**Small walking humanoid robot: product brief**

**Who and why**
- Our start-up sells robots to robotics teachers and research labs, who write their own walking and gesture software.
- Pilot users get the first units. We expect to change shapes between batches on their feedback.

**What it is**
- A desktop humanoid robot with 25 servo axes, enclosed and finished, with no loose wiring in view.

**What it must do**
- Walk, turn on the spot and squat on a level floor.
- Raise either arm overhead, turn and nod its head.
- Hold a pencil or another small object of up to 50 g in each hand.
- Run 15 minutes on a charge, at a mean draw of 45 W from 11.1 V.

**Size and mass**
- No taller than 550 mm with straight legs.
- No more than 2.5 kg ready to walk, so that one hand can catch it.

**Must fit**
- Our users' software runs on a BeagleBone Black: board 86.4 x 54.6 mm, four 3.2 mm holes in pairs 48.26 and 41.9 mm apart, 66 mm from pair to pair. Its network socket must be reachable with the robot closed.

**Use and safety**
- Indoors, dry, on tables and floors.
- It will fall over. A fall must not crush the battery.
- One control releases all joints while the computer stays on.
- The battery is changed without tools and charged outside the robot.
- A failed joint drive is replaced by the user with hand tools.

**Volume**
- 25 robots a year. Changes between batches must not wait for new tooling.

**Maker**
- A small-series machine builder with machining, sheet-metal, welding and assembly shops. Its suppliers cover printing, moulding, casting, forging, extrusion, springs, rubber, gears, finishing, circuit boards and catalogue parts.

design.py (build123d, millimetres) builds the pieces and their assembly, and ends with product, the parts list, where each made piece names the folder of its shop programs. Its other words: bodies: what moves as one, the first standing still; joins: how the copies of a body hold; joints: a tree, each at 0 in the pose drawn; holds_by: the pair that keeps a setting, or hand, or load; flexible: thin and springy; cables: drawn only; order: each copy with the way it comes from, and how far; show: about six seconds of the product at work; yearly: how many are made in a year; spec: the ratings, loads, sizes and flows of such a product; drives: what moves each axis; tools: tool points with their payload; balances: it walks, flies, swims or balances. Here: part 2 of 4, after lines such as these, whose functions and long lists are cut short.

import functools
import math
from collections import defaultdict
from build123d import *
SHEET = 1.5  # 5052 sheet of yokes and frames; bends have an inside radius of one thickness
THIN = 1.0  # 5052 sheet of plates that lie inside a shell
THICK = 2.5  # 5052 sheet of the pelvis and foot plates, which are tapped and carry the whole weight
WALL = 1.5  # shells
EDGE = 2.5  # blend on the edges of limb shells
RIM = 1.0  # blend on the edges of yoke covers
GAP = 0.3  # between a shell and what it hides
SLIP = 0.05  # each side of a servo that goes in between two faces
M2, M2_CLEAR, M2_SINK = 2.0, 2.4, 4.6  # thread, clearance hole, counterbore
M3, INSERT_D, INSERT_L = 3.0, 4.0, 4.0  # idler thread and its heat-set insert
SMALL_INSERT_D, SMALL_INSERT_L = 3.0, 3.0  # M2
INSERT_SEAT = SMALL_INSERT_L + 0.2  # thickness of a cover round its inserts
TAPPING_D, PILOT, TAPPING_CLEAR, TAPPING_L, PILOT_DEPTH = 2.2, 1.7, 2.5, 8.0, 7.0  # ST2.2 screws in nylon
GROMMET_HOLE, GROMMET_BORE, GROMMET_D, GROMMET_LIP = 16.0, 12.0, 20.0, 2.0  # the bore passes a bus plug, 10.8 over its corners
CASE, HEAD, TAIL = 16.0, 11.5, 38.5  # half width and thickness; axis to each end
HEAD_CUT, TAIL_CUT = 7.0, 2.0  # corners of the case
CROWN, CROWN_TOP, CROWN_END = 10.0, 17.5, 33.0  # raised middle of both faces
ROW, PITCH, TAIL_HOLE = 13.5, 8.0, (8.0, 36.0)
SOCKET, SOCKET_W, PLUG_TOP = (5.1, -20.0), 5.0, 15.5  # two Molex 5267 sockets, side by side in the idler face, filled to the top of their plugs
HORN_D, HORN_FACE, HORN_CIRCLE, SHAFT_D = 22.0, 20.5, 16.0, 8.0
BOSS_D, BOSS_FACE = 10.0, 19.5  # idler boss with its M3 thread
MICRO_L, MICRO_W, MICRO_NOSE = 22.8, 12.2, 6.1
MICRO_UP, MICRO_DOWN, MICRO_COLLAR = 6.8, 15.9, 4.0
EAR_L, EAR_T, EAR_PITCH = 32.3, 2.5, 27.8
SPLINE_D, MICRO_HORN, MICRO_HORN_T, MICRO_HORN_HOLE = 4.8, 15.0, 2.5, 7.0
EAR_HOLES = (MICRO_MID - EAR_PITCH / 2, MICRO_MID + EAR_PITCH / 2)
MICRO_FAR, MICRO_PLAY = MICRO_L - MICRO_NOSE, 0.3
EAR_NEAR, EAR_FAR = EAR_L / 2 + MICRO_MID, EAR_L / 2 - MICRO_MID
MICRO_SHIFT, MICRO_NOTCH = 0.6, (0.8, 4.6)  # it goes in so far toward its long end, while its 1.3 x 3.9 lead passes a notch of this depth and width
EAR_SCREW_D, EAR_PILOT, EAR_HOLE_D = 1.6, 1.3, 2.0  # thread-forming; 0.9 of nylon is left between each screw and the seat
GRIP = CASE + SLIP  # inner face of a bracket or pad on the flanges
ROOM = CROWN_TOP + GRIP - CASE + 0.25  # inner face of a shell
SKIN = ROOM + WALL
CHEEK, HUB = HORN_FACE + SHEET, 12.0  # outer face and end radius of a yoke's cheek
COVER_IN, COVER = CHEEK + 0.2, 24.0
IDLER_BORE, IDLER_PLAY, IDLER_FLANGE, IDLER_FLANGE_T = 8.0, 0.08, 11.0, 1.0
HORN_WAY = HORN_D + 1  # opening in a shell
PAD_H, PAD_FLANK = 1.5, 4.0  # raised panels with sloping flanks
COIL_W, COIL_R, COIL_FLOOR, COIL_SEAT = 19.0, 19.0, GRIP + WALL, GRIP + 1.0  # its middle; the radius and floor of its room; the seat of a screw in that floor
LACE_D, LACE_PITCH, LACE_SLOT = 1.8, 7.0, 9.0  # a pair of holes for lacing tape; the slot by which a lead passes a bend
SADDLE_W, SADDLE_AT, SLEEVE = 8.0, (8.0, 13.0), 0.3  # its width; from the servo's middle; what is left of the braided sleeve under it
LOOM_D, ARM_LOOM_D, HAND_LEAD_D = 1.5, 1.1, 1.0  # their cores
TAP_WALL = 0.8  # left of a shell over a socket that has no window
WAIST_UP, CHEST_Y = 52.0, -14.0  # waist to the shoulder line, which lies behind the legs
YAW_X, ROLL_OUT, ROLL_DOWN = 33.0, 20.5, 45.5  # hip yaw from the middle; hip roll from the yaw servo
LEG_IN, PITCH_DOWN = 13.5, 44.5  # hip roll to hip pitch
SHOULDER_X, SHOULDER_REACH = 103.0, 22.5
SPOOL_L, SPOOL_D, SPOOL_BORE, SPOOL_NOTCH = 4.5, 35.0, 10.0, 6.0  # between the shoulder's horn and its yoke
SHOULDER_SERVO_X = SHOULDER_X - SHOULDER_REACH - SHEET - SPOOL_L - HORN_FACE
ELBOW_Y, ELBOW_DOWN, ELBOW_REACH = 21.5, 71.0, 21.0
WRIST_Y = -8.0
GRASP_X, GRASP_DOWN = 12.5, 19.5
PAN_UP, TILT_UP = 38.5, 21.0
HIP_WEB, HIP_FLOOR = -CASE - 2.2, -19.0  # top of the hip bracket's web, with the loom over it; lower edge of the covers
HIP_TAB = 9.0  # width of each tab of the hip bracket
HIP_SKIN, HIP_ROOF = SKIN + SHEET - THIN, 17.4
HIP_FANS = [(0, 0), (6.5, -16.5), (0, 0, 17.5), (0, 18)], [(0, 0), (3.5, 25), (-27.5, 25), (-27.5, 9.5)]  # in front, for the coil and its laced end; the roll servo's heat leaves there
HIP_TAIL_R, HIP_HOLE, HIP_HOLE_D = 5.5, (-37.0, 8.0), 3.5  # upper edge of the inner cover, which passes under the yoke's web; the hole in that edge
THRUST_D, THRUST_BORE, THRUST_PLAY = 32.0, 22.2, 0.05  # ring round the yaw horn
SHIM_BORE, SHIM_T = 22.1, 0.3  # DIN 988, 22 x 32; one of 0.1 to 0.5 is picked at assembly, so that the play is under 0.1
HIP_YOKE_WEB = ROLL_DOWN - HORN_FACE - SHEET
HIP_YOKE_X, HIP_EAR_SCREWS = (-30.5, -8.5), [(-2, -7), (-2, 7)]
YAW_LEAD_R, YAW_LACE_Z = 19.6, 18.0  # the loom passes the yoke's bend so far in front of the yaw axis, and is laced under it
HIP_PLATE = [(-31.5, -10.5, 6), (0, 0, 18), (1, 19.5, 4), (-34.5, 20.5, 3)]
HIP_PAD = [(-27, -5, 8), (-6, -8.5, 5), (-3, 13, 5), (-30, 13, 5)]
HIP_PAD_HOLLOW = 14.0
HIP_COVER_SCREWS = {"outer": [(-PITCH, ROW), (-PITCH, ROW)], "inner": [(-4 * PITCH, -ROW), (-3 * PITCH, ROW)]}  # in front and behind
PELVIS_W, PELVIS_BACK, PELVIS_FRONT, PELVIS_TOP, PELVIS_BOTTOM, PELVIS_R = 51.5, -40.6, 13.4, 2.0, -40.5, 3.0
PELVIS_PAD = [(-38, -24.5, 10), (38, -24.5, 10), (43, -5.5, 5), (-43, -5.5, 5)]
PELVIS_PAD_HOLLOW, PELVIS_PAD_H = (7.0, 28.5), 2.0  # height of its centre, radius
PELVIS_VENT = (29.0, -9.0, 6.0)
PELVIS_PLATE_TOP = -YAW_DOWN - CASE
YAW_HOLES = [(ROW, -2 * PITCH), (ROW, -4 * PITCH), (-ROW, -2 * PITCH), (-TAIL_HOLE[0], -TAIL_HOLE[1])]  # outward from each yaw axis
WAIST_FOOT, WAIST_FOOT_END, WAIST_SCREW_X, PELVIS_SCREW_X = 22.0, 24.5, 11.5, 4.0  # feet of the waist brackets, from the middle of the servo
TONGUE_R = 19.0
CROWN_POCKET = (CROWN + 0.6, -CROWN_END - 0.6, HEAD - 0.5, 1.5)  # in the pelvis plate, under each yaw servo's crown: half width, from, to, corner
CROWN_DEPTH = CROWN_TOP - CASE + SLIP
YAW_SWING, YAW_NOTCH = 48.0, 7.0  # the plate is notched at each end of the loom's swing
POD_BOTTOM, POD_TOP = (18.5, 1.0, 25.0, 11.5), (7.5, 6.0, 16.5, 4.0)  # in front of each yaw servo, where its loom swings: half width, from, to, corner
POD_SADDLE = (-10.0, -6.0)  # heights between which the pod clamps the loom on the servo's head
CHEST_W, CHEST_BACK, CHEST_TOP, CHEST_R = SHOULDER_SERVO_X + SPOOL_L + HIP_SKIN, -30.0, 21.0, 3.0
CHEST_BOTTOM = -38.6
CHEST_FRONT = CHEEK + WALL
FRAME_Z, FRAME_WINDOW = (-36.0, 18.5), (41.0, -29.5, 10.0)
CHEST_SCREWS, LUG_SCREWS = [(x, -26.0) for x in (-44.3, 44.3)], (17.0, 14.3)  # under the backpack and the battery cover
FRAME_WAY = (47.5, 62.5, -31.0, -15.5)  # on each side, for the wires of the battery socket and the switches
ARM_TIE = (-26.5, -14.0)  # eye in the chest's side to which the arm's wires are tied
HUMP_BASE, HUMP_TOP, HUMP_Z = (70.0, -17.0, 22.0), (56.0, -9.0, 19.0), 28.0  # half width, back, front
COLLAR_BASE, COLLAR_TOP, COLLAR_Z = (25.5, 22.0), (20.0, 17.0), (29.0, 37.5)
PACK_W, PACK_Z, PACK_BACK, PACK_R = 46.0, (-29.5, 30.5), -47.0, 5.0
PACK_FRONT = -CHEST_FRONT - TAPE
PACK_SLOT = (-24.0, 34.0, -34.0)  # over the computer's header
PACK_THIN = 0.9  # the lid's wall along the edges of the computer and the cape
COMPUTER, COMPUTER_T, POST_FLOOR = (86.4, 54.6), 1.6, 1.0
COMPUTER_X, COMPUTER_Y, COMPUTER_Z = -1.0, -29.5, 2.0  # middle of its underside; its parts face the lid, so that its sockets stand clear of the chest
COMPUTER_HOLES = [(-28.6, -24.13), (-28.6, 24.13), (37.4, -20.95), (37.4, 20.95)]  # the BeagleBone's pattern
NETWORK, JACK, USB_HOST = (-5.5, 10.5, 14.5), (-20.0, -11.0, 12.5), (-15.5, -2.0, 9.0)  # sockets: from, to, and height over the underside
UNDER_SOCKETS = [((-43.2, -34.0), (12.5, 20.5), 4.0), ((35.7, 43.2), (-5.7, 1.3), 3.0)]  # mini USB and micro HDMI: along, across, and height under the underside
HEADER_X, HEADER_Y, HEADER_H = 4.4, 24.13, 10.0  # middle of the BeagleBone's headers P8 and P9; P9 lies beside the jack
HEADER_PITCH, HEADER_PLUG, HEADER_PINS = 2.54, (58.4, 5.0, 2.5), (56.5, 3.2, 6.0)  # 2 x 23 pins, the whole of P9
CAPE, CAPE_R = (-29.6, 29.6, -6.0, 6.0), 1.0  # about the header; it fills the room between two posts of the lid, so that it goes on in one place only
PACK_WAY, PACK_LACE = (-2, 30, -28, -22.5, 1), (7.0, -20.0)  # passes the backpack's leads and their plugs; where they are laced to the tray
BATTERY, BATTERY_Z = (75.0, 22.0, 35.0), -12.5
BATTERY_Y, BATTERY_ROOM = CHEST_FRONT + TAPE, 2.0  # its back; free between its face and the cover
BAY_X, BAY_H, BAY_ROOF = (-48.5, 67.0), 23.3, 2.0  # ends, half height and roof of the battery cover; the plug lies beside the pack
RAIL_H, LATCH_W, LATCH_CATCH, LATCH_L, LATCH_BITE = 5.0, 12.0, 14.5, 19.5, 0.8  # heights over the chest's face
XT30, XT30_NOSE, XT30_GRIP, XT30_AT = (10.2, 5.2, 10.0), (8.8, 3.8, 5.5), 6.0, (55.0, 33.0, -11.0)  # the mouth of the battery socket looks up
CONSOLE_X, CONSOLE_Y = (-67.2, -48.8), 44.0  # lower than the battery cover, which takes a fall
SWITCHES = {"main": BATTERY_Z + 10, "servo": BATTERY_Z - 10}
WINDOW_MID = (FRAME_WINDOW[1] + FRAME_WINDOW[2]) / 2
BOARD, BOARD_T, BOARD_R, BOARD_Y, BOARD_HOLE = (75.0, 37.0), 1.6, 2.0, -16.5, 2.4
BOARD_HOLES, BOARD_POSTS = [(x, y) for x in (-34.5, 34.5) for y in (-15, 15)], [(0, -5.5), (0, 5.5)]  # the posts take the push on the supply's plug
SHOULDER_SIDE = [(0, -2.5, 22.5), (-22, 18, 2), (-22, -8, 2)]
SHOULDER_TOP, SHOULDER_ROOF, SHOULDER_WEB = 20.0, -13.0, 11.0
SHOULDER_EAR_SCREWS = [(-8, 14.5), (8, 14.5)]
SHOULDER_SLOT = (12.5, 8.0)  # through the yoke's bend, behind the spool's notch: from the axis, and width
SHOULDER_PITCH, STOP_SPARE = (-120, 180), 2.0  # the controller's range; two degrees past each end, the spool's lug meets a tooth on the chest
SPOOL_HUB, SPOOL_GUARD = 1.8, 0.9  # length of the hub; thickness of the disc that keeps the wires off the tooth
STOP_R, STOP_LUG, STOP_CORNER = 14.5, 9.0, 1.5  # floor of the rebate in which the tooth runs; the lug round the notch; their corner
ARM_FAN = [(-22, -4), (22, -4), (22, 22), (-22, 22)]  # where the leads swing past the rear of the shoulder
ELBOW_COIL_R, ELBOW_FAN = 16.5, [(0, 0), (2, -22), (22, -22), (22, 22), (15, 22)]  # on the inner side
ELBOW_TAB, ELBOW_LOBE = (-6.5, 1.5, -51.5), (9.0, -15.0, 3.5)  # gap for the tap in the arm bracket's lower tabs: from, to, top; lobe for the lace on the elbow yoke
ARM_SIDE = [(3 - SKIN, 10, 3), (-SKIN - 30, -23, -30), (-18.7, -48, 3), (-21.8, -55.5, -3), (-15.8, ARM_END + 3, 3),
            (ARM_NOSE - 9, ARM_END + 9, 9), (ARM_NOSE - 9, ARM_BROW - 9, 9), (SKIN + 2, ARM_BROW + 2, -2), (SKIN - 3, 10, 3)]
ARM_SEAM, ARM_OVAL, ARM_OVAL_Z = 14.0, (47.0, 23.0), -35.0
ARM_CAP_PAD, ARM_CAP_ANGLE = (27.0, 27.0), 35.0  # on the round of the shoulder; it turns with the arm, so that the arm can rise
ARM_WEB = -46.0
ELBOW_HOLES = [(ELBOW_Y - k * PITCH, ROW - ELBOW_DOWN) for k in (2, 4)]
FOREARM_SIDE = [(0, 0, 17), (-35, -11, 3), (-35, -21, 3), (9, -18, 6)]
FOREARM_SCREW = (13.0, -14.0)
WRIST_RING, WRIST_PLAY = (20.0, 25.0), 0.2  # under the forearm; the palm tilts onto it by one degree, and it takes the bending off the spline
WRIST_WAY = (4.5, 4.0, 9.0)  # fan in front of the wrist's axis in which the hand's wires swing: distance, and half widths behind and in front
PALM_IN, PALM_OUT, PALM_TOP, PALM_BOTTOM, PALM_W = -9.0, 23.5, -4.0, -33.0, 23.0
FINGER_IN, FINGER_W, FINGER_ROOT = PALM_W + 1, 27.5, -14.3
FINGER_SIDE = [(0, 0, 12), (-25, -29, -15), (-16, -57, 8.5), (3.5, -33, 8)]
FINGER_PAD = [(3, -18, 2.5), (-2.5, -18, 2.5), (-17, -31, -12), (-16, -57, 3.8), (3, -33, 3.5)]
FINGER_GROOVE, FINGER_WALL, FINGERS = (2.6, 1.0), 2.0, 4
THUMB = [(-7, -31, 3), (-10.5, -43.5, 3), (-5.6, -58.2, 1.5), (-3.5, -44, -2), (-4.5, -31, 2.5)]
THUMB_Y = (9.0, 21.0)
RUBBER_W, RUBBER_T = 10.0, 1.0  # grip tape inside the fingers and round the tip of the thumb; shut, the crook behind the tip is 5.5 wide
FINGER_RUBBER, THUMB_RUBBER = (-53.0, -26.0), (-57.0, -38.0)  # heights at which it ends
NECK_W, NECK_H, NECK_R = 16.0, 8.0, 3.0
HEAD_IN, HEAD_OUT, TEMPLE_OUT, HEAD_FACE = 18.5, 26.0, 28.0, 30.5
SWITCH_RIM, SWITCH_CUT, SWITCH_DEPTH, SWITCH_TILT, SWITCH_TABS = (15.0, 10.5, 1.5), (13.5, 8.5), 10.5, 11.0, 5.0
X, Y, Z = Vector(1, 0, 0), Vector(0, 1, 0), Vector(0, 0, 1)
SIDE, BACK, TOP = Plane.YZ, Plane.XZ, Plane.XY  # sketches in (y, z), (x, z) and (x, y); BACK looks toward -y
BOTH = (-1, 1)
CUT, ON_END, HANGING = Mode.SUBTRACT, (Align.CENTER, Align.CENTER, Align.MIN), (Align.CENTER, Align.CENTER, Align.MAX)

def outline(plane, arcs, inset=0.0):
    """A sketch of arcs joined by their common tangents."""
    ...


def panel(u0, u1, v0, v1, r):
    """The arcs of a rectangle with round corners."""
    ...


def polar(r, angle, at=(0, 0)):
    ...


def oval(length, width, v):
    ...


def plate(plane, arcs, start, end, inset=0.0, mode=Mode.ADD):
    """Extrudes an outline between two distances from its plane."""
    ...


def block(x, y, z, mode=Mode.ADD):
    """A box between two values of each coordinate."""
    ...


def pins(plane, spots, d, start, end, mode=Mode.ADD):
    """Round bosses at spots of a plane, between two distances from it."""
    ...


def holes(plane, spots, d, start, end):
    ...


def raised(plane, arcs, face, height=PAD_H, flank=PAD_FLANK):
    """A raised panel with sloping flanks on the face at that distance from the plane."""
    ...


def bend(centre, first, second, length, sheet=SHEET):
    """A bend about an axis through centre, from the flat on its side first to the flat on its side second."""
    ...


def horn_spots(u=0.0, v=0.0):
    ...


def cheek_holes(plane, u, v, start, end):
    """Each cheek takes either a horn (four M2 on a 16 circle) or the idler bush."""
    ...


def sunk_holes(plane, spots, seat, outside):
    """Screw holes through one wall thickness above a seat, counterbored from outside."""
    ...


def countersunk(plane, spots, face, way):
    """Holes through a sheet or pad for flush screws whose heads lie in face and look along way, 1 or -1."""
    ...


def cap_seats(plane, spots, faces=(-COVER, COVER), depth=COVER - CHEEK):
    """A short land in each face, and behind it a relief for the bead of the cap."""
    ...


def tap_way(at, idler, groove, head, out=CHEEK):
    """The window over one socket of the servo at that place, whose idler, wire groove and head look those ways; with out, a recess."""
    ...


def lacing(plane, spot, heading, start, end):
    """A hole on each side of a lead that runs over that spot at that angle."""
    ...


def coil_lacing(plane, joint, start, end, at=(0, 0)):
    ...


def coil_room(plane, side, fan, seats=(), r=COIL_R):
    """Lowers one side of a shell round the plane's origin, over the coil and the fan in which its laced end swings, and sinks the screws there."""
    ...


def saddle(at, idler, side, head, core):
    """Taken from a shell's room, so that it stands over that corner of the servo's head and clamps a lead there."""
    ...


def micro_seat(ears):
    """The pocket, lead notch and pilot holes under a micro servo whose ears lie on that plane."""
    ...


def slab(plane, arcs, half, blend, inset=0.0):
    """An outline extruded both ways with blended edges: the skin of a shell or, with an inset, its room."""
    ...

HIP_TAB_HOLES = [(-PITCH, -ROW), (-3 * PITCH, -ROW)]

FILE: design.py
def make_hip_bracket():
    """Four tabs up to the roll servo, whose tap passes between them, and two cheeks down to the pitch servo. The loom comes down through the inner bend"""
    flat, level = HORN_FACE - SHEET, HIP_WEB - 2 * SHEET
    with BuildPart() as bracket:
        plate(TOP, panel(-LEG_IN - flat, flat - LEG_IN, SHEET - GRIP, GRIP - SHEET, 0), HIP_WEB - SHEET, HIP_WEB)
        for s in BOTH:
            for x, _ in HIP_TAB_HOLES:
                tab = (x - HIP_TAB / 2, x + HIP_TAB / 2)
                bend((x, s * (GRIP - SHEET), HIP_WEB + SHEET), -Z, s * Y, HIP_TAB)
                plate(BACK, [(tab[0], HIP_WEB + SHEET), (tab[1], HIP_WEB + SHEET), (tab[1] - 2, -CROWN - GAP - 2, 2), (tab[0] + 2, -CROWN - GAP - 2, 2)], s * GRIP, s * (GRIP + SHEET))
            bend((s * flat - LEG_IN, 0, level), Z, s * X, 2 * HUB)
            plate(SIDE, [(HUB, level), (-HUB, level), (0, -PITCH_DOWN, HUB)], s * HORN_FACE - LEG_IN, s * CHEEK - LEG_IN)
        cheek_holes(SIDE, 0, -PITCH_DOWN, -CHEEK - LEG_IN, CHEEK)
        holes(BACK, HIP_TAB_HOLES, M2_CLEAR, -CHEEK, CHEEK)
        plate(TOP, panel(-LEG_IN - COVER, 3 - LEG_IN - flat, -LACE_SLOT / 2, LACE_SLOT / 2, 1.5), level, HIP_WEB, mode=CUT)
        coil_lacing(SIDE, "hip pitch", -CHEEK - LEG_IN, -LEG_IN, (0, -PITCH_DOWN))
    return bracket.part


@functools.cache
def hip_skin():
    """The right one. Round the roll servo, open below, with a cheek down each side of the thigh."""
    tail, inner = -TAIL - GAP - WALL, HIP_SKIN - WALL
    arcs = [(0, 0, SKIN), (-13, HIP_ROOF + 15, -15), (tail + HIP_TAIL_R, HIP_ROOF - HIP_TAIL_R, HIP_TAIL_R), (tail + 3, 3 - SKIN, 3)]
    with BuildPart() as skin:
        add(slab(BACK, arcs, HIP_SKIN, EDGE))
        with Locations((-LEG_IN, 0, 0)):
            add(slab(SIDE, [(HIP_SKIN - 2.5, HIP_FLOOR + 7, 2), (2.5 - HIP_SKIN, HIP_FLOOR + 7, 2), (0, -PITCH_DOWN, SKIN)], COVER, RIM))
        with BuildPart(mode=CUT):
            add(slab(BACK, arcs, HIP_SKIN, EDGE, WALL))
            block((-LEG_IN - COVER_IN, COVER_IN - LEG_IN), (-inner, inner), (-80, -CROWN))
            saddle((0, 0, 0), Y, -Z, X, LOOM_D)
        block((-LEG_IN - COVER_IN, COVER_IN - LEG_IN), (-30, 30), (-80, HIP_FLOOR), CUT)
        plate(BACK, [(0, 0), (0, CASE + GAP), (TAIL_CUT - TAIL + 0.2, CASE + GAP - 0.5, 0.5), (-TAIL - GAP, CASE - TAIL_CUT), (-TAIL - GAP, 0)], -CASE - GAP, CASE + GAP, mode=CUT)
        holes(TOP, [HIP_HOLE], HIP_HOLE_D, CROWN, SKIN)
        plate(BACK, [(0, 0, HORN_WAY / 2), (-LEG_IN, HORN_WAY / 2), (-LEG_IN, -HORN_WAY / 2)], -30, 30, mode=CUT)
        cap_seats(SIDE.offset(-LEG_IN), [(0, -PITCH_DOWN)])
    return skin.part


@functools.cache
def make_hip_cover(which):
    """The right one."""
    (x, z), rear = HIP_COVER_SCREWS[which]
    wall = HIP_SKIN - WALL + GAP
    with BuildPart() as cover:
        add(hip_skin())
        split(bisect_by=SIDE.offset(-LEG_IN), keep=Keep.TOP if which == "outer" else Keep.BOTTOM)
        plate(BACK, panel(rear[0] - 3.5, rear[0] + 3.5, HORN_WAY / 2 if which == "outer" else CROWN + GAP, CASE + 0.7, 0), GRIP, wall)
        sunk_holes(BACK, [rear], GRIP, HIP_SKIN)
        if which == "outer":
            plate(BACK, panel(x - 3.5, x + 3.5, HORN_WAY / 2, CASE + 1, 0), -GRIP, -COIL_FLOOR)
            holes(BACK, [(x, z)], M2_CLEAR, -GRIP, -HIP_SKIN)
        else:
            plate(BACK, panel(-TAIL - 1, x + 3, z - 4.5, -CROWN - GAP, 0), -GRIP, -wall)
            sunk_holes(BACK, [(x, z)], -GRIP, -HIP_SKIN)
            tap_way((0, 0, 0), Y, -Z, X, HIP_SKIN - TAP_WALL)
        for fan in HIP_FANS:
            coil_room(BACK, -1, fan, HIP_COVER_SCREWS["outer"][:1], CROWN)
    return cover.part


def make_hip_yoke():
    """Hangs on the yaw horn and carries the roll servo. The loom comes down through the bend that lies in front"""
    (x0, x1), flat, level = HIP_YOKE_X, HORN_FACE - SHEET, HIP_YOKE_WEB - SHEET
    with BuildPart() as yoke:
        plate(TOP, [(x0, -flat), (x1, -flat), (x1, 3 - flat), (-1, -8, 3), (-1, 8, 3), (x1, flat - 3), (x1, flat), (x0, flat)], HIP_YOKE_WEB, HIP_YOKE_WEB + SHEET)
        pins(TOP, [(-ROLL_OUT, 0)], THRUST_D, HIP_YOKE_WEB, HIP_YOKE_WEB + SHEET)
        for s in BOTH:
            bend(((x0 + x1) / 2, s * flat, level), Z, s * Y, x1 - x0)
            plate(BACK, [(x1, level), (x0, level), (x0, level - 5), (0, 0, HUB), (x1, level - 4)], s * HORN_FACE, s * CHEEK)
            plate(TOP, panel(-ROLL_OUT - LACE_SLOT / 2, LACE_SLOT / 2 - ROLL_OUT, *sorted((s * (flat - 2.5), s * COVER)), 1.5), level, 30, mode=CUT)
        cheek_holes(BACK, 0, 0, -CHEEK, CHEEK)
        lacing(BACK, (-ROLL_OUT, YAW_LACE_Z), 90, -CHEEK, CHEEK)
        coil_lacing(BACK, "hip roll", -CHEEK, CHEEK)
        holes(TOP, horn_spots(-ROLL_OUT), M2_CLEAR, level, 30)
        countersunk(TOP, HIP_EAR_SCREWS, HIP_YOKE_WEB + SHEET, 1)
    return yoke.part


THRUST_T = HORN_FACE - CASE - THICK - SHIM_T - THRUST_PLAY


def make_thrust_ring():
    """Lies all round against the pelvis plate, and runs on the shim on the hip yoke. The body's tilt bears on it 15 from the axis:
    on one leg, 0.8 N m presses it with 52 N and pulls the horn with 35 N; a leg servo at stall, 111 and 94 N"""
    with BuildPart() as ring:
        pins(TOP, [(0, 0)], THRUST_D, 0, THRUST_T)
        holes(TOP, [(0, 0)], THRUST_BORE, 0, THRUST_T)
    return ring.part


def make_hip_yoke_cover():
    bridge = HIP_YOKE_WEB - INSERT_SEAT
    with BuildPart() as cover:
        add(slab(BACK, HIP_PLATE, COVER, RIM))
        block((-50, 30), (-COVER_IN, COVER_IN), (-30, bridge), CUT)
        block((-50, HIP_YOKE_X[1] + 1), (-COVER_IN, COVER_IN), (-30, 30), CUT)
        for s in BOTH:
            raised(BACK, HIP_PAD, -s * COVER)
            with Locations(Plane((0, s * COVER, 0), x_dir=X, z_dir=s * Y)):
                Cone(HIP_PAD_HOLLOW, HIP_PAD_HOLLOW + PAD_FLANK, PAD_H, align=ON_END, mode=CUT)
        cap_seats(BACK, [(0, 0)])
        holes(TOP, HIP_EAR_SCREWS, SMALL_INSERT_D, bridge, HIP_YOKE_WEB)
    return cover.part


# ======== Pelvis
YAW_SCREWS = [(s * (YAW_X + x), y) for s in BOTH for x, y in YAW_HOLES]
WAIST_SCREWS = [(s * WAIST_SCREW_X, CHEST_Y + end * WAIST_FOOT) for s in BOTH for end in BOTH]
PELVIS_SCREWS = {end: [(s * PELVIS_SCREW_X, CHEST_Y + end * WAIST_FOOT) for s in BOTH] for end in BOTH}


def make_pelvis_blank():
    """The pelvis plate before its pockets are milled. A lobe in front of each horn backs the thrust ring."""
    top, way = PELVIS_PLATE_TOP, CASE + GAP
    with BuildPart() as base:
        plate(TOP, panel(-YAW_X - CASE - 0.5, YAW_X + CASE + 0.5, -TAIL, HEAD, 2), top - THICK, top)
        pins(TOP, [(s * YAW_X, 0) for s in BOTH], THRUST_D, top - THICK, top)
        holes(TOP, [(s * YAW_X, 0) for s in BOTH], HORN_WAY, top - THICK, top)
        holes(TOP, [polar(YAW_LEAD_R + 0.4, 90 + k * YAW_SWING, (s * YAW_X, 0)) for s in BOTH for k in BOTH], YAW_NOTCH, top - THICK, top)
        plate(TOP, panel(-way, way, CHEST_Y - way, CHEST_Y + way, 1.5), top - THICK, top, mode=CUT)
        holes(TOP, YAW_SCREWS, M2_CLEAR, top - THICK, top)
        holes(TOP, WAIST_SCREWS + PELVIS_SCREWS[-1] + PELVIS_SCREWS[1], M2, top - THICK, top)
    return base.part


def make_pelvis_plate():
    """Lies under both yaw servos and carries the hips' bending moment round the tail of the waist servo. Its underside is unbroken over the thrust rings"""
    w, *rest = CROWN_POCKET
    with BuildPart() as base:
        add(make_pelvis_blank())
        for s in BOTH:
            plate(TOP, panel(s * YAW_X - w, s * YAW_X + w, *rest), PELVIS_PLATE_TOP - CROWN_DEPTH, PELVIS_PLATE_TOP, mode=CUT)
    return base.part


def make_waist_bracket():
    """The rear one, about the middle of the waist servo; the front one is the same piece"""
    base, w, notch, root = PELVIS_PLATE_TOP, YAW_X - CASE - GAP, CROWN + GAP, GRIP + 2 * SHEET
    with BuildPart() as bracket:
        block((-w, w), (-WAIST_FOOT_END, -root), (base, base + SHEET))
        for s in BOTH:
            bend((s * (notch + w) / 2, -root, base + 2 * SHEET), -Z, Y, w - notch)
            block((s * notch, s * w), (-GRIP - SHEET, -GRIP), (base + 2 * SHEET, 3.5 - 3 * PITCH))
        block((-notch, notch), (-root - 0.5, -root), (base, base + SHEET), CUT)  # bend relief
        holes(BACK, [(s * ROW, -3 * PITCH) for s in BOTH], M2_CLEAR, GRIP, root)
        holes(TOP, [(s * x, -WAIST_FOOT) for s in BOTH for x in (WAIST_SCREW_X, PELVIS_SCREW_X)], M2_CLEAR, base, base + SHEET)
    return bracket.part


def pod(s, inset=0.0, mode=Mode.ADD):
    """In front of a yaw servo, open below."""
    loft([outline(TOP.offset(z), panel(s * YAW_X - w, s * YAW_X + w, *rest), inset) for z, (w, *rest) in ((PELVIS_BOTTOM, POD_BOTTOM), (PELVIS_TOP - inset, POD_TOP))], ruled=True, mode=mode)


def make_pelvis_shell(end):
    """end: -1 the back, 1 the front."""
    arcs, face = panel(PELVIS_BACK, PELVIS_FRONT, PELVIS_BOTTOM, PELVIS_TOP, PELVIS_R), PELVIS_FRONT if end > 0 else PELVIS_BACK
    way, seat, ring = TONGUE_R + 1.5, PELVIS_PLATE_TOP - THICK, THRUST_D / 2 + GAP
    with BuildPart() as shell:
        add(slab(SIDE, arcs, PELVIS_W, PELVIS_R - 0.1))
        raised(BACK, PELVIS_PAD, -face, PELVIS_PAD_H, 4.5)
        with Locations(Plane((0, face, PELVIS_PAD_HOLLOW[0]), x_dir=X, z_dir=end * Y)):
            Cone(PELVIS_PAD_HOLLOW[1], PELVIS_PAD_HOLLOW[1] + 5.5, PELVIS_PAD_H, align=ON_END, mode=CUT)
        for s in BOTH if end > 0 else ():
            pod(s)
        add(slab(SIDE, arcs, PELVIS_W, PELVIS_R - 0.1, WALL), mode=CUT)
        split(bisect_by=BACK.offset(-CHEST_Y), keep=Keep.TOP if end < 0 else Keep.BOTTOM)
        plate(BACK, [(0, 0, way), (way + 2, 10), (-way - 2, 10)], -20, 50, mode=CUT)
        block((-YAW_X - CASE - 0.8, YAW_X + CASE + 0.8), (-TAIL - GAP, HEAD + GAP), (seat, PELVIS_PLATE_TOP), CUT)
        holes(TOP, PELVIS_SCREWS[end], M2_CLEAR, seat, PELVIS_BOTTOM)
        for s in BOTH:
            block((s * WAIST_SCREW_X - M2, s * WAIST_SCREW_X + M2), (-TAIL, HEAD), (seat - 0.6, seat), CUT)  # clears the tips of the waist brackets' screws
            if end < 0:
                block((s * (YAW_X - CASE), s * (YAW_X + CASE)), (-TAIL, CHEST_Y), (PELVIS_BOTTOM, seat), CUT)  # clears the heads of the yaw servo's screws
            else:
                pod(s, WALL, CUT)
                block((s * YAW_X - SADDLE_W / 2, s * YAW_X + SADDLE_W / 2), (HEAD + LOOM_D + SLEEVE, POD_TOP[2] + 1), POD_SADDLE)
                plate(TOP, [(s * YAW_X, 0, ring), (s * YAW_X - ring, 2 * CHEST_Y), (s * YAW_X + ring, 2 * CHEST_Y)], PELVIS_BOTTOM, seat, mode=CUT)
                holes(TOP, [(s * PELVIS_VENT[0], PELVIS_VENT[1])], PELVIS_VENT[2], 0, PELVIS_TOP)
    return shell.part


# ======== Chest
CHEST_SEAT, SPOOL_X = SHOULDER_SERVO_X + CASE + SHEET, SHOULDER_SERVO_X + HORN_FACE
CONSOLE_MID, LATCH_X = sum(CONSOLE_X) / 2, sum(BAY_X) / 2


def frame_way(s):
    return panel(*sorted((s * FRAME_WAY[0], s * FRAME_WAY[1])), *FRAME_WAY[2:], 4)


def make_chest_plate():
    """The rear one; the front one is the same piece. Its tongue is a cheek of the waist joint"""
    (low, high), flat, flange = FRAME_Z, SHOULDER_SERVO_X + CASE - SHEET, (FRAME_Z[0], -5)
    half = [(17, low), (flat, low), (flat, flange[1]), (flat - 4, flange[1]), (42, high - 5, 5)]
    with BuildPart() as frame:
        plate(BACK, [(0, -WAIST_UP, HUB)] + half + [(-a[0], *a[1:]) for a in reversed(half)], HORN_FACE, CHEEK)
        plate(BACK, panel(-FRAME_WINDOW[0], *FRAME_WINDOW, 2), HORN_FACE, CHEEK, mode=CUT)
        for s in BOTH:
            bend((s * flat, SHEET - HORN_FACE, sum(flange) / 2), -Y, s * X, flange[1] - flange[0])
            plate(SIDE, [(SHEET - HORN_FACE, flange[1]), (SHEET - HORN_FACE, flange[0]), (-CROWN - GAP - 2, flange[0] + 2, 2), (-CROWN - GAP - 2, flange[1] - 2, 2)], s * (flat + SHEET), s * (flat + 2 * SHEET))
            plate(BACK, frame_way(s), HORN_FACE, CHEEK, mode=CUT)
        holes(BACK, CHEST_SCREWS, M2, HORN_FACE, CHEEK)
        holes(SIDE, [(-ROW, -PITCH), (-ROW, -4 * PITCH)], M2_CLEAR, -CHEST_W, CHEST_W)
        cheek_holes(BACK, 0, -WAIST_UP, HORN_FACE, CHEEK)
        holes(BACK, [(s * LUG_SCREWS[0], LUG_SCREWS[1]) for s in BOTH], TAPPING_CLEAR, HORN_FACE, CHEEK)
    return frame.part


@functools.cache
def chest_skin():
    arcs, recess = panel(CHEST_BACK, CHEST_FRONT, CHEST_BOTTOM, CHEST_TOP, CHEST_R), PACK_W + 0.7
    with BuildPart() as skin:
        add(slab(SIDE, arcs, CHEST_W, CHEST_R - 0.1))
        add(slab(SIDE, panel(CHEST_BACK, CHEST_FRONT, CHEST_BOTTOM, CHEST_TOP, 2.5), CHEST_W, 2.4, WALL), mode=CUT)
        block((-recess - WALL, recess + WALL), (CHEST_BACK + 1, -CHEEK), (PACK_Z[0] - 0.7 - WALL, CHEST_TOP - 1))
        block((-recess, recess), (CHEST_BACK, -CHEST_FRONT), (PACK_Z[0] - 0.7, CHEST_TOP), CUT)  # the backpack lies in here
        holes(SIDE, [(0, 0)], SPOOL_D + 2 * GAP, -CHEST_W, CHEST_W)
        block((-45, 45), (HUMP_BASE[1] + 2.5, HUMP_BASE[2] - 2.5), (0, CHEST_TOP), CUT)
        block((-TONGUE_R - 3, TONGUE_R + 3), (-HORN_FACE, HORN_FACE), (0, CHEST_TOP), CUT)
        block((-TONGUE_R - 3, TONGUE_R + 3), (-CHEEK - GAP, CHEEK), (CHEST_BOTTOM, FRAME_Z[0]), CUT)
        for s in BOTH:
            block((s * (SHOULDER_SERVO_X - CASE - GAP), s * (SHOULDER_SERVO_X + CASE + GAP)), (-CASE - GAP, CASE + GAP), (CHEST_BOTTOM, FRAME_Z[0]), CUT)
        holes(BACK, CHEST_SCREWS, M2_CLEAR, -CHEST_FRONT, CHEST_FRONT)
        holes(BACK, [(s * LUG_SCREWS[0], LUG_SCREWS[1]) for s in BOTH], TAPPING_CLEAR, -CHEST_FRONT, CHEST_FRONT)
    return skin.part


def tongue(top):
    return [(0, -WAIST_UP, TONGUE_R), (TONGUE_R, top), (-TONGUE_R, top)]


def make_chest_back():
    bosses = [(x, WINDOW_MID + z) for x, z in BOARD_HOLES]
    with BuildPart() as shell:
        add(chest_skin())
        split(bisect_by=BACK)
        plate(BACK, tongue(CHEST_BOTTOM + 1), CHEST_Y - PELVIS_BACK - 1, CHEST_Y - PELVIS_BACK + 0.8)
        pins(BACK, bosses, 5.5, -BOARD_Y, CHEEK)
        holes(BACK, bosses, PILOT, -BOARD_Y, CHEST_FRONT)
        pins(BACK, [(x, WINDOW_MID + z) for x, z in BOARD_POSTS], 4, -BOARD_Y, CHEEK)
        plate(BACK, panel(*PACK_WAY), CHEEK, CHEST_FRONT, mode=CUT)
        y, z = ARM_TIE
        for s in BOTH:
            block((s * (CHEST_W - 6), s * (CHEST_W - 1)), (CHEST_BACK + 1, y + 1), (z - 3, z + 3))
            block((s * (CHEST_W - 6), s * (CHEST_W - WALL)), (CHEST_BACK + WALL, y - 0.5), (z - 1.5, z + 1.5), CUT)
            block((s * (CHEST_W - WALL - 1.3), s * (CHEST_W - WALL)), (CHEST_BACK + WALL, y + 1), (z - 1.5, z + 1.5), CUT)
    return shell.part


def bay(x):
    return panel(*x, BATTERY_Z - BAY_H, BATTERY_Z + BAY_H, 3)


def stop_tooth():
    """In (y, z), opposite the middle of the lug's travel. Each flank lies flat on the lug."""
    middle, half = sum(SHOULDER_PITCH) / 2, 180 - (SHOULDER_PITCH[1] - SHOULDER_PITCH[0]) / 2 - STOP_SPARE
    apex, sine = STOP_LUG / 2 / math.sin(math.radians(half)), math.sin(math.radians(half))
    near, far = STOP_R + GAP + STOP_CORNER, SPOOL_D / 2 + 2.5
    spots = [(u, k * ((u - apex) * sine - STOP_CORNER) / math.cos(math.radians(half))) for u, k in ((near, 1), (near, -1), (far, -1), (far, 1))]
    return [(*polar(v, middle + 90, polar(u, middle)), STOP_CORNER) for u, v in spots]


def make_chest_front():
    """With the rails and the two latches of the battery cover, the sleeve of the battery socket, the console of the switches and the shoulders' stops"""
    face, rail = CHEST_FRONT, BAY_H - WALL - GAP
    latch = [(0, rail - WALL), (LATCH_L, rail - WALL), (LATCH_L, rail - GAP), (LATCH_CATCH + 2, rail + GAP + LATCH_BITE), (LATCH_CATCH, rail + GAP + LATCH_BITE), (LATCH_CATCH, rail), (0, rail)]
    (x, y, z), (w, t, length) = XT30_AT, XT30
    with BuildPart() as shell:
        add(chest_skin())
        split(bisect_by=BACK, keep=Keep.BOTTOM)
        plate(BACK, tongue(CHEST_BOTTOM + 2.5), -CHEEK - 0.8, -COVER - GAP - WALL)
        holes(BACK, [(0, -WAIST_UP)], IDLER_FLANGE + 2, -CHEEK, -COVER - GAP)
        plate(BACK, bay(BAY_X), -face, -face - RAIL_H, WALL + GAP)
        block(BAY_X, (face, face + RAIL_H), (BATTERY_Z + WALL - rail, BATTERY_Z + rail - WALL), CUT)
        block((LATCH_X - LATCH_W / 2 - 1, LATCH_X + LATCH_W / 2 + 1), (face, face + RAIL_H), (BATTERY_Z - rail, BATTERY_Z + rail), CUT)
        plate(BACK, bay(CONSOLE_X), -face, -CONSOLE_Y)
        plate(BACK, bay(CONSOLE_X), -face, WALL - CONSOLE_Y, WALL, CUT)
        for s in BOTH:
            plate(SIDE, [(face + u, BATTERY_Z + s * v) for u, v in latch], LATCH_X - LATCH_W / 2, LATCH_X + LATCH_W / 2)
            block((s * (BATTERY[0] / 2 + 1.5), s * (BATTERY[0] / 2 + 1.5 + WALL)), (face, face + RAIL_H), (BATTERY_Z - 8, BATTERY_Z + 8))  # stops at the ends of the pack
            plate(BACK, frame_way(s), -CHEEK, GAP - HORN_FACE, GAP)  # keeps the wires off the edge of the plate
            plate(BACK, frame_way(s), -face, GAP - HORN_FACE, WALL, CUT)
            plate(SIDE, stop_tooth(), s * (SPOOL_X + SPOOL_HUB + SPOOL_GUARD + 0.2), s * (SPOOL_X + SPOOL_L - GAP))
        block((x - w / 2 - WALL, x + w / 2 + WALL), (face, y + t / 2 + WALL), (z - length - 1, z - 2))
        block((x - w / 2 - 0.1, x + w / 2 + 0.1), (y - t / 2 - 0.1, y + t / 2 + 0.1), (z - length, z), CUT)
        block((x - w / 2 + 1, x + w / 2 - 1), (face, y + t / 2 - 0.5), (z - length - 1, z - length), CUT)
        with Locations(*[(CONSOLE_MID, CONSOLE_Y, height) for height in SWITCHES.values()]):
            Box(SWITCH_CUT[1], 2 * WALL, SWITCH_CUT[0], mode=CUT)
    return shell.part


def make_battery_cover():
    """Stands on the chest, clear of the pack, and comes off when finger and thumb press the latches in its two windows"""
    roof = BATTERY_Y + BATTERY[1] + BATTERY_ROOM
    with BuildPart() as cover:
        plate(BACK, bay(BAY_X), -CHEST_FRONT, -roof - BAY_ROOF)
        chamfer(cover.faces().sort_by(Axis.Y)[-1].edges(), WALL)
        plate(BACK, bay(BAY_X), -CHEST_FRONT, -roof, WALL, CUT)
        plate(TOP, panel(LATCH_X - LATCH_W / 2 - 2, LATCH_X + LATCH_W / 2 + 2, CHEST_FRONT + LATCH_CATCH - 0.2, roof - 2, 1.5), BATTERY_Z - BAY_H, BATTERY_Z + BAY_H, mode=CUT)
    return cover.part


PAN_EARS = PAN_UP - MICRO_HORN

def make_chest_top():
    (w0, b0, f0), (w1, b1, f1) = HUMP_BASE, HUMP_TOP
    collar = lambda size: panel(-size[0], size[0], -size[1], size[1], 4)
    shelf = (PAN_EARS + EAR_T, PAN_EARS + EAR_T + 4.8)
    with BuildPart() as top:
        loft([outline(TOP.offset(CHEST_TOP), panel(-w0, w0, b0, f0, 4)), outline(TOP.offset(HUMP_Z), panel(-w1, w1, b1, f1, 4))], ruled=True)
        plate(TOP, collar(COLLAR_BASE), CHEST_TOP, COLLAR_Z[0])
        loft([outline(TOP.offset(COLLAR_Z[0]), collar(COLLAR_BASE)), outline(TOP.offset(COLLAR_Z[1]), collar(COLLAR_TOP))], ruled=True)
        loft([outline(TOP.offset(CHEST_TOP), panel(4 - w0, w0 - 4, b0 + 2.5, f0 - 2, 3)), outline(TOP.offset(HUMP_Z - WALL), panel(-w1 + 1, w1 - 1, b1 + 1, f1 - 1.5, 3))], ruled=True, mode=CUT)
        plate(TOP, collar(COLLAR_BASE), CHEST_TOP, COLLAR_Z[0], 2, CUT)
        loft([outline(TOP.offset(COLLAR_Z[0]), collar(COLLAR_BASE), 2), outline(TOP.offset(COLLAR_Z[1] - WALL), collar(COLLAR_TOP), 1)], ruled=True, mode=CUT)
        holes(TOP, [(0, 0)], 2 * NECK_W - 3, COLLAR_Z[0], COLLAR_Z[1])
        block((MICRO_NOSE + MICRO_PLAY, COLLAR_BASE[0] - 1.5), (-4, 4), shelf)  # ledges for the pan servo's ears
        block((1.5 - COLLAR_BASE[0], -MICRO_FAR - MICRO_PLAY), (-4, 4), shelf)
        pins(TOP, [(x, 0) for x in EAR_HOLES], 4.4, shelf[0], PAN_EARS + TAPPING_L)
        holes(TOP, [(x, 0) for x in EAR_HOLES], EAR_PILOT, shelf[0], PAN_EARS + TAPPING_L)
        for s in BOTH:
            for x in (-LUG_SCREWS[0], LUG_SCREWS[0]):
                block((x - 3, x + 3), (s * 13, s * (HORN_FACE - SLIP)), (LUG_SCREWS[1] - 3.5, CHEST_TOP + 4))
        holes(BACK, [(s * LUG_SCREWS[0], LUG_SCREWS[1]) for s in BOTH], PILOT, -CHEEK, CHEEK)
    return top.part


PACK_SIDE = panel(-PACK_W, PACK_W, *PACK_Z, PACK_R)
PACK_POSTS = [(COMPUTER_X + x, COMPUTER_Z + z) for x, z in COMPUTER_HOLES]


def make_backpack_tray():
    with BuildPart() as tray:
        plate(BACK, PACK_SIDE, -PACK_FRONT, WALL - PACK_FRONT)
        pins(BACK, PACK_POSTS, 6.4, -PACK_FRONT, -COMPUTER_Y)
        holes(BACK, PACK_POSTS, M2_CLEAR, -PACK_FRONT, -COMPUTER_Y)
        holes(BACK, PACK_POSTS, M2_SINK, -PACK_FRONT, -COMPUTER_Y - POST_FLOOR)
        plate(BACK, panel(*PACK_WAY[:2], PACK_Z[0] - 2, *PACK_WAY[3:]), -PACK_FRONT, WALL - PACK_FRONT, mode=CUT)
        for (left, right), (low, high), _ in UNDER_SOCKETS:  # windows for the sockets under the computer
            block((COMPUTER_X + left - GAP, COMPUTER_X + right + GAP), (PACK_FRONT - WALL, PACK_FRONT), (COMPUTER_Z + low - 0.5, COMPUTER_Z + high + 0.5), CUT)
        lacing(BACK, PACK_LACE, 90, -PACK_FRONT, WALL - PACK_FRONT)
    return tray.part


def make_backpack_lid():
    seat, cape_x, cape_top = COMPUTER_T - COMPUTER_Y, COMPUTER_X + HEADER_X, COMPUTER_Y - HEADER_H - HEADER_PLUG[2] - BOARD_T
    with BuildPart() as lid:
        plate(BACK, PACK_SIDE, WALL - PACK_FRONT, -PACK_BACK)
        fillet(lid.faces().sort_by(Axis.Y)[0].edges(), EDGE)
        plate(BACK, PACK_SIDE, -PACK_FRONT, -PACK_BACK - WALL, WALL, CUT)
        block((PACK_R - PACK_W, PACK_W - PACK_R), (-seat - GAP, PACK_FRONT), (PACK_Z[1] - WALL, PACK_Z[1] - PACK_THIN), CUT)  # room for the computer's edge
        block((cape_x + CAPE[0] - GAP, cape_x + CAPE[1] + GAP), (cape_top - GAP, PACK_FRONT), (PACK_Z[0] + PACK_THIN, PACK_Z[0] + WALL), CUT)  # room for the cape's edge
        pins(BACK, PACK_POSTS, 2 * SMALL_INSERT_D, seat, -PACK_BACK - 1)
        holes(BACK, PACK_POSTS, SMALL_INSERT_D, seat, seat + SMALL_INSERT_L + GAP)
        block(PACK_SLOT[:2], (PACK_SLOT[2] - 1, PACK_SLOT[2] + 1), (PACK_Z[1] - WALL, PACK_Z[1]), CUT)
        for s, (low, high, top) in ((-1, NETWORK), (-1, JACK), (1, USB_HOST)):
            block((s * PACK_W, s * (PACK_W - WALL)), (COMPUTER_Y - top - 0.5, PACK_FRONT), (COMPUTER_Z + low - 0.5, COMPUTER_Z + high + 0.5), CUT)
    return lid.part


def make_hub_board():
    with BuildPart() as board:
        plate(TOP, panel(-BOARD[0] / 2, BOARD[0] / 2, -BOARD[1] / 2, BOARD[1] / 2, BOARD_R), 0, BOARD_T)
        holes(TOP, BOARD_HOLES, BOARD_HOLE, 0, BOARD_T)
    return board.part


def make_cape():
    """Stands on the computer's header P9, and brings its supply and all its signals to one row of wires"""
    with BuildPart() as board:
        plate(TOP, panel(*CAPE, CAPE_R), 0, BOARD_T)
    return board.part


# ======== Arm
def make_shoulder_spool():
    """Stands on the horn and holds the yoke off it. The arm's wires wind on its hub; its flange shuts the chest's side, and they leave by the notch, which lies to the rear.
    The lug round the notch ends the joint's travel before they are taut"""
    with BuildSketch(TOP.offset(SPOOL_L)) as rebate:
        Circle(SPOOL_D / 2 + 4)
        Circle(STOP_R, mode=CUT)
        Rectangle(STOP_LUG, SPOOL_D, align=(Align.CENTER, Align.MAX), mode=CUT)
        fillet(rebate.vertices().sort_by_distance((0, 0, 0))[:2], STOP_CORNER)
    with BuildPart() as spool:
        pins(TOP, [(0, 0)], HORN_D, 0, SPOOL_L)
        pins(TOP, [(0, 0)], SPOOL_D, SPOOL_HUB, SPOOL_L)
        extrude(rebate.sketch, amount=SPOOL_HUB + SPOOL_GUARD - SPOOL_L, dir=Z, mode=CUT)
        holes(TOP, [(0, 0)], SPOOL_BORE, 0, SPOOL_L)
        holes(TOP, horn_spots(), M2_CLEAR, 0, SPOOL_L)
        plate(TOP, [(0, y - SPOOL_NOTCH / 2, SPOOL_NOTCH / 2) for y in (-SPOOL_D / 2, -HORN_WAY / 2)], 0, SPOOL_L, mode=CUT)
    return spool.part


def make_shoulder_yoke():
    """Bolted through the spool to the pitch horn; it carries the roll servo. The leads come through the bend that lies to the rear"""
    flat, web, root = HORN_FACE - SHEET, SHOULDER_WEB, SHEET - SHOULDER_REACH
    with BuildPart() as yoke:
        plate(SIDE, [(-flat, -web), (flat, -web), (flat, web), (flat - 3, web), (9, 15, 3), (-9, 15, 3), (3 - flat, web), (-flat, web)], -SHOULDER_REACH - SHEET, -SHOULDER_REACH)
        for s in BOTH:
            bend((root, s * flat, 0), -X, s * Y, 2 * web)
            plate(BACK, [(root, web), (root, -web), (root + 4, -web), (0, 0, HUB), (root + 4, web)], s * HORN_FACE, s * CHEEK)
            plate(SIDE, panel(*sorted((s * SHOULDER_SLOT[0], s * COVER)), -SHOULDER_SLOT[1] / 2, SHOULDER_SLOT[1] / 2, 1.5), -30, root, mode=CUT)
        cheek_holes(BACK, 0, 0, -CHEEK, CHEEK)
        coil_lacing(BACK, "shoulder roll", -CHEEK, CHEEK)
        holes(SIDE, horn_spots(), M2_CLEAR, -30, root)
        countersunk(SIDE, SHOULDER_EAR_SCREWS, -SHOULDER_REACH - SHEET, -1)
    return yoke.part


def make_shoulder_cover():
    roof, lip = SHOULDER_TOP - WALL, SKIN + 0.5
    with BuildPart() as cover:
        add(slab(BACK, SHOULDER_SIDE, COVER, RIM))
        plate(BACK, SHOULDER_SIDE, -COVER_IN, COVER_IN, WALL, CUT)
        block((SHOULDER_ROOF, 30), (-lip, lip), (-30, 30), CUT)
        block((-30, 30), (-COVER_IN, COVER_IN), (-30, 2), CUT)
        block((-30, SHOULDER_ROOF), (-COVER_IN, COVER_IN), (-30, roof), CUT)
        block((-SHOULDER_REACH, INSERT_SEAT - SHOULDER_REACH), (-13, 13), (SHOULDER_WEB + 0.5, roof + GAP))
        holes(SIDE, SHOULDER_EAR_SCREWS, SMALL_INSERT_D, -30, 0)
        cap_seats(BACK, [(0, 0)])
    return cover.part


def make_arm_bracket():
    """Two tabs up to the roll servo, two down to the elbow servo"""
    flat, up, down = GRIP - THIN, TAIL_HOLE[0] + 4, (ELBOW_HOLES[1][0] - 3, ELBOW_HOLES[0][0] + 3.5)
    top, bottom = -CROWN_END - GAP, CROWN + GAP - ELBOW_DOWN
    with BuildPart() as bracket:
        block((-flat, flat), (-flat, flat), (ARM_WEB - THIN, ARM_WEB))
        for s in BOTH:
            bend((0, s * flat, ARM_WEB + THIN), -Z, s * Y, 2 * up, THIN)
            plate(BACK, [(-up, ARM_WEB + THIN), (up, ARM_WEB + THIN), (up - 2, top - 2, 2), (2 - up, top - 2, 2)], s * GRIP, s * (GRIP + THIN))
            bend((s * flat, sum(down) / 2, ARM_WEB - 2 * THIN), Z, s * X, down[1] - down[0], THIN)
            plate(SIDE, [(down[1], ARM_WEB - 2 * THIN), (down[0], ARM_WEB - 2 * THIN), (down[0] + 2, bottom + 2, 2), (down[1] - 2, bottom + 2, 2)], s * GRIP, s * (GRIP + THIN))
        holes(BACK, [(s * TAIL_HOLE[0], -TAIL_HOLE[1]) for s in BOTH], M2_CLEAR, -ROOM, ROOM)
        holes(SIDE, ELBOW_HOLES, M2_CLEAR, -ROOM, ROOM)
        holes(TOP, [(0, 0)], GROMMET_HOLE, ARM_WEB - THIN, ARM_WEB)
        plate(SIDE, panel(*ELBOW_TAB[:2], -ELBOW_DOWN, ELBOW_TAB[2], 2), -ROOM, ROOM, mode=CUT)
    return bracket.part


def arm_body(inset):
    with BuildPart() as body:
        add(slab(SIDE, ARM_SIDE, SKIN, EDGE, inset))
        split(bisect_by=TOP, keep=Keep.BOTTOM)
        revolve(body.faces().sort_by(Axis.Z)[-1].split(SIDE), -Axis.Y, 180)
    return body.part


@functools.cache
def arm_skin():
    """The right one."""
    elbow = (0, ELBOW_Y, -ELBOW_DOWN)
    with BuildPart() as skin:
        add(arm_body(0))
        with BuildPart(mode=CUT):
            add(arm_body(WALL))
            saddle((0, 0, 0), -Y, X, Z, ARM_LOOM_D)
            saddle(elbow, -X, Z, Y, HAND_LEAD_D)
        holes(BACK, [(0, 0)], HORN_WAY, -SKIN, SKIN)
        holes(SIDE, [(ELBOW_Y, -ELBOW_DOWN)], HORN_WAY, -SKIN, SKIN)
        block((-SKIN, SKIN), (ARM_SEAM, ELBOW_Y), (-HORN_WAY / 2 - ELBOW_DOWN, HORN_WAY / 2 - ELBOW_DOWN), CUT)
        pins(BACK, [(-ROW, -PITCH), (ROW, -PITCH)], 6.4, -GRIP, -ROOM - GAP)
        for s in BOTH:
            plate(BACK, panel(*sorted((s * (CROWN + GAP), s * (ROOM + GAP))), -PITCH - 3.2, 3.2 - PITCH, 0.5), GRIP, ROOM + GAP)
        sunk_holes(BACK, [(-ROW, -PITCH), (ROW, -PITCH)], -GRIP, -SKIN)
        holes(BACK, [(-ROW, -PITCH), (ROW, -PITCH)], M2_CLEAR, -SKIN, SKIN)
        coil_room(BACK, 1, ARM_FAN, [(-ROW, -PITCH), (ROW, -PITCH)])
        coil_room(Plane(elbow, x_dir=Y, z_dir=X), -1, ELBOW_FAN, r=ELBOW_COIL_R)
    return skin.part


@functools.cache
def make_upper_arm_shell():
    """The right one."""
    lean = Plane((0, 0, 0), x_dir=Y, z_dir=Z.rotate(Axis.Y, ARM_CAP_ANGLE))
    arcs = panel(-ARM_CAP_PAD[0] / 2, ARM_CAP_PAD[0] / 2, -ARM_CAP_PAD[1] / 2, ARM_CAP_PAD[1] / 2, 5)
    with BuildPart() as pad:
        loft([outline(lean.offset(14), arcs), outline(lean.offset(SKIN + 3), arcs, 4)], ruled=True)
        pins(BACK, [(0, 0)], 2 * (SKIN + PAD_H), -SKIN, SKIN, Mode.INTERSECT)
        holes(BACK, [(0, 0)], 2 * SKIN - WALL, -SKIN, SKIN)
    with BuildPart() as shell:
        add(arm_skin())
        split(bisect_by=BACK.offset(-ARM_SEAM))
        add(pad.part)
        for s in BOTH:
            raised(SIDE, oval(*ARM_OVAL, ARM_OVAL_Z), s * SKIN)
        plate(BACK, [(0, 0), *(polar(ROOM + 0.7, angle) for angle in (-4, 6, 16, 26))], SADDLE_AT[0], -SADDLE_AT[0], mode=CUT)  # the leads pass the servo's corner here
        tap_way((0, 0, 0), -Y, -X, Z)
        plate(SIDE, panel(ELBOW_TAB[0], ELBOW_Y + SOCKET[1] + 3, 1 - ELBOW_DOWN, ELBOW_TAB[2], 2), -CASE, TAP_WALL - SKIN, mode=CUT)  # over the elbow's socket and tap
    return shell.part


@functools.cache
def make_upper_arm_front():
    """The right one."""
    with BuildPart() as shell:
        add(arm_skin())
        split(bisect_by=BACK.offset(-ARM_SEAM), keep=Keep.BOTTOM)
    return shell.part


FOREARM_SCREWS = [(s * FOREARM_SCREW[0], FOREARM_SCREW[1]) for s in BOTH]
WRIST_SCREWS = [(s * MICRO_HORN_HOLE, WRIST_Y) for s in BOTH]


def wrist_way():
    near, narrow, wide = WRIST_WAY
    return [(narrow - 1, WRIST_Y + near + 2, 2), (wide, WRIST_Y + HUB + 2, 1), (-wide, WRIST_Y + HUB + 2, 1), (1 - narrow, WRIST_Y + near + 2, 2)]


def make_elbow_yoke():
    """Its web is bolted to the wrist horn"""
    flat, root, ends = HORN_FACE - SHEET, SHEET - ELBOW_REACH, (WRIST_Y - HUB, WRIST_Y + HUB)
    with BuildPart() as yoke:
        block((-flat, flat), ends, (-ELBOW_REACH - SHEET, -ELBOW_REACH))
        for s in BOTH:
            bend((s * flat, WRIST_Y, root), -Z, s * X, 2 * HUB)
            plate(SIDE, [(ends[0], root + 4), (ends[0], root), (ends[1], root), ELBOW_LOBE, (0, 0, HUB)], s * HORN_FACE, s * CHEEK)
        cheek_holes(SIDE, 0, 0, -CHEEK, CHEEK)
        coil_lacing(SIDE, "elbow", -CHEEK, CHEEK)
        holes(TOP, WRIST_SCREWS, M2_CLEAR, -30, root)
        holes(TOP, [(0, WRIST_Y)], 5, -30, root)  # over the horn's own screw
        holes(TOP, FOREARM_SCREWS, M2_CLEAR, -30, root)
        plate(TOP, wrist_way(), -30, root, mode=CUT)
    return yoke.part


def make_forearm_cover():
    floor = -ELBOW_REACH - SHEET
    with BuildPart() as cover:
        add(slab(SIDE, FOREARM_SIDE, COVER, RIM))
        plate(SIDE, FOREARM_SIDE, -COVER_IN, COVER_IN, WALL, CUT)
        block((-COVER_IN, COVER_IN), (-50, 30), (-ROOM - 1.2, 30), CUT)
        pins(TOP, [(0, WRIST_Y)], WRIST_RING[1], floor + PALM_TOP + WRIST_PLAY, floor)
        holes(TOP, [(0, WRIST_Y)], WRIST_RING[0], -30, floor)
        pins(TOP, FOREARM_SCREWS, 2 * SMALL_INSERT_D, floor - INSERT_SEAT, floor)
        holes(TOP, FOREARM_SCREWS, SMALL_INSERT_D, -30, floor)
        cap_seats(SIDE, [(0, 0)])
    return cover.part


# ======== Hand
GRASP_EARS = FINGER_IN - MICRO_HORN


@functools.cache
def make_palm():
    """The right one, with its thumb. The wrist servo goes in from above, the grasp servo from the front."""
    w, z = MICRO_W / 2 + MICRO_PLAY, -GRASP_DOWN
    across, far = (GRASP_X - w, GRASP_X + w), EAR_FAR + MICRO_SHIFT + 0.2
    with BuildPart() as palm:
        add(slab(BACK, [(PALM_IN + 2, PALM_BOTTOM + 2, 2), (PALM_OUT - 5, PALM_BOTTOM + 5, 5), (PALM_OUT - 2, PALM_TOP - 2, 2), (PALM_IN + 2, PALM_TOP - 2, 2)], PALM_W, RIM))
        add(slab(BACK, panel(PALM_IN, GRASP_X - 13.6, PALM_BOTTOM, PALM_TOP, 2), FINGER_W - 0.5, RIM))
        plate(BACK, panel(across[0] - 1.3, across[1] + 1.3, z - far - 1.1, z, 2), -GRASP_EARS, MICRO_DOWN + MICRO_PLAY + WALL - GRASP_EARS)
        plate(BACK, THUMB, -THUMB_Y[0], -THUMB_Y[1])
        block((PALM_IN, 0), (-WRIST_RING[1] / 2, WRIST_RING[1] / 2), (PALM_TOP - 2, PALM_TOP))  # land for the forearm's ring
        # pockets
        micro_seat(Plane((0, 0, -MICRO_HORN), x_dir=Y, z_dir=Z))
        block((-w, w), (-far, PALM_W - 2), (-MICRO_HORN, 0), CUT)
        block((-w, w), (0, PALM_W - 2), (PALM_BOTTOM + WALL, -MICRO_HORN - 6.5), CUT)
        block((-w, w), (EAR_NEAR + 1.5, PALM_W - 2), (PALM_BOTTOM + WALL, 0), CUT)
        micro_seat(Plane((GRASP_X, GRASP_EARS, z), x_dir=Z, z_dir=Y))
        block(across, (GRASP_EARS, PALM_W), (z - far, z + EAR_NEAR + MICRO_PLAY), CUT)
        holes(BACK, [(GRASP_X, z)], 2 * MICRO_HORN_HOLE + 5.5, -PALM_W, 3.5 - PALM_W)
        block((0, GRASP_X + w), (GRASP_EARS - MICRO_DOWN - MICRO_PLAY, GRASP_EARS - 7), (z, PALM_TOP - WALL), CUT)
        block((0, GRASP_X + w), (GRASP_EARS - 8, PALM_W - 6), (z + EAR_NEAR, PALM_TOP - WALL), CUT)
        holes(BACK, [(GRASP_X, z)], INSERT_D, PALM_W - INSERT_L - 1.5, PALM_W)
    return palm.part


def make_fingers():
    """Four fingers in one, with a cheek each side of the palm; both hands take the same piece."""
    width, deep = FINGER_GROOVE
    with BuildPart() as groove:
        plate(BACK, FINGER_SIDE, -width / 2, width / 2, -1)
        plate(BACK, FINGER_SIDE, -width, width, deep, CUT)
    with BuildPart() as fingers:
        add(slab(BACK, FINGER_SIDE, FINGER_W, RIM))
        with Locations(*[(0, FINGER_W * (2 * k / FINGERS - 1), 0) for k in range(1, FINGERS)]):
            add(groove.part, mode=CUT)
        plate(BACK, FINGER_SIDE, -FINGER_IN, FINGER_IN, FINGER_WALL, CUT)
        plate(BACK, [(-30, -26), (0, -26), (0, FINGER_ROOT), (30, FINGER_ROOT), (30, 30), (-30, 30)], -FINGER_IN, FINGER_IN, mode=CUT)
        for s in BOTH:
            raised(BACK, FINGER_PAD, s * FINGER_W, 0.8, 1.2)
        cap_seats(BACK, [(0, 0)], (-FINGER_W, FINGER_W), FINGER_W - FINGER_IN - SHEET)
        holes(BACK, [(0, 0)], IDLER_BORE + 0.2, -FINGER_W, FINGER_W)
        holes(BACK, [(s * MICRO_HORN_HOLE, 0) for s in BOTH], M2_CLEAR, -FINGER_W, FINGER_W)
    return fingers.part


def make_grip_tape(arcs, region):
    """A strip stuck on that outline, as far as it lies in the region."""
    with BuildPart() as strip:
        plate(BACK, arcs, -RUBBER_W / 2, RUBBER_W / 2, -RUBBER_T)
        plate(BACK, arcs, -RUBBER_W, RUBBER_W, mode=CUT)
        plate(BACK, region, -RUBBER_W, RUBBER_W, mode=Mode.INTERSECT)
    return strip.part


def make_finger_tape():
    low, high = FINGER_RUBBER
    return make_grip_tape(FINGER_SIDE, [(-30, low), (-16, low), (0, high), (-30, high)])


def make_thumb_tape():
    (low, high), tip = THUMB_RUBBER, THUMB[2][0]
    return make_grip_tape(THUMB, [(-15, low), (-15, low - 6), (5, low - 6), (5, high), (-8, high), (tip, low)])


# ======== Neck and head
TILT_EARS = HEAD_IN - MICRO_HORN


def make_neck():
    """A tray on the pan horn, with a post for the tilt servo and another for the idler."""
    z = TILT_UP
    half = [(6.5, 0), (6.5, z - 11), (5.5, z - 5.5, 3), (5.5, z + 16, 3)]
    with BuildPart() as neck:
        plate(TOP, panel(-NECK_W, NECK_W, -NECK_W, NECK_W, NECK_R), 0, NECK_H)
        plate(TOP, panel(-NECK_W, NECK_W, -NECK_W, NECK_W, NECK_R), WALL, NECK_H, WALL, CUT)
        plate(SIDE, half + [(0, z + 19.5, 4)] + [(-a[0], *a[1:]) for a in reversed(half)], TILT_EARS + 1 - PILOT_DEPTH, TILT_EARS)
        micro_seat(Plane((TILT_EARS, 0, z), x_dir=-Z, z_dir=X))
        plate(SIDE, [(-7, 0), (7, 0), (0, z, 6)], -NECK_W, 3 - NECK_W)
        pins(SIDE, [(0, z)], BOSS_D, 1 - HEAD_IN, -NECK_W)
        holes(SIDE, [(0, z)], INSERT_D, -HEAD_IN, 4 - NECK_W)
        holes(TOP, [(s * MICRO_HORN_HOLE, 0) for s in BOTH], M2_CLEAR, 0, WALL)
        plate(TOP, panel(-9, 9, 8, 13.5, 2.5), 0, WALL, mode=CUT)  # for the leads
    return neck.part
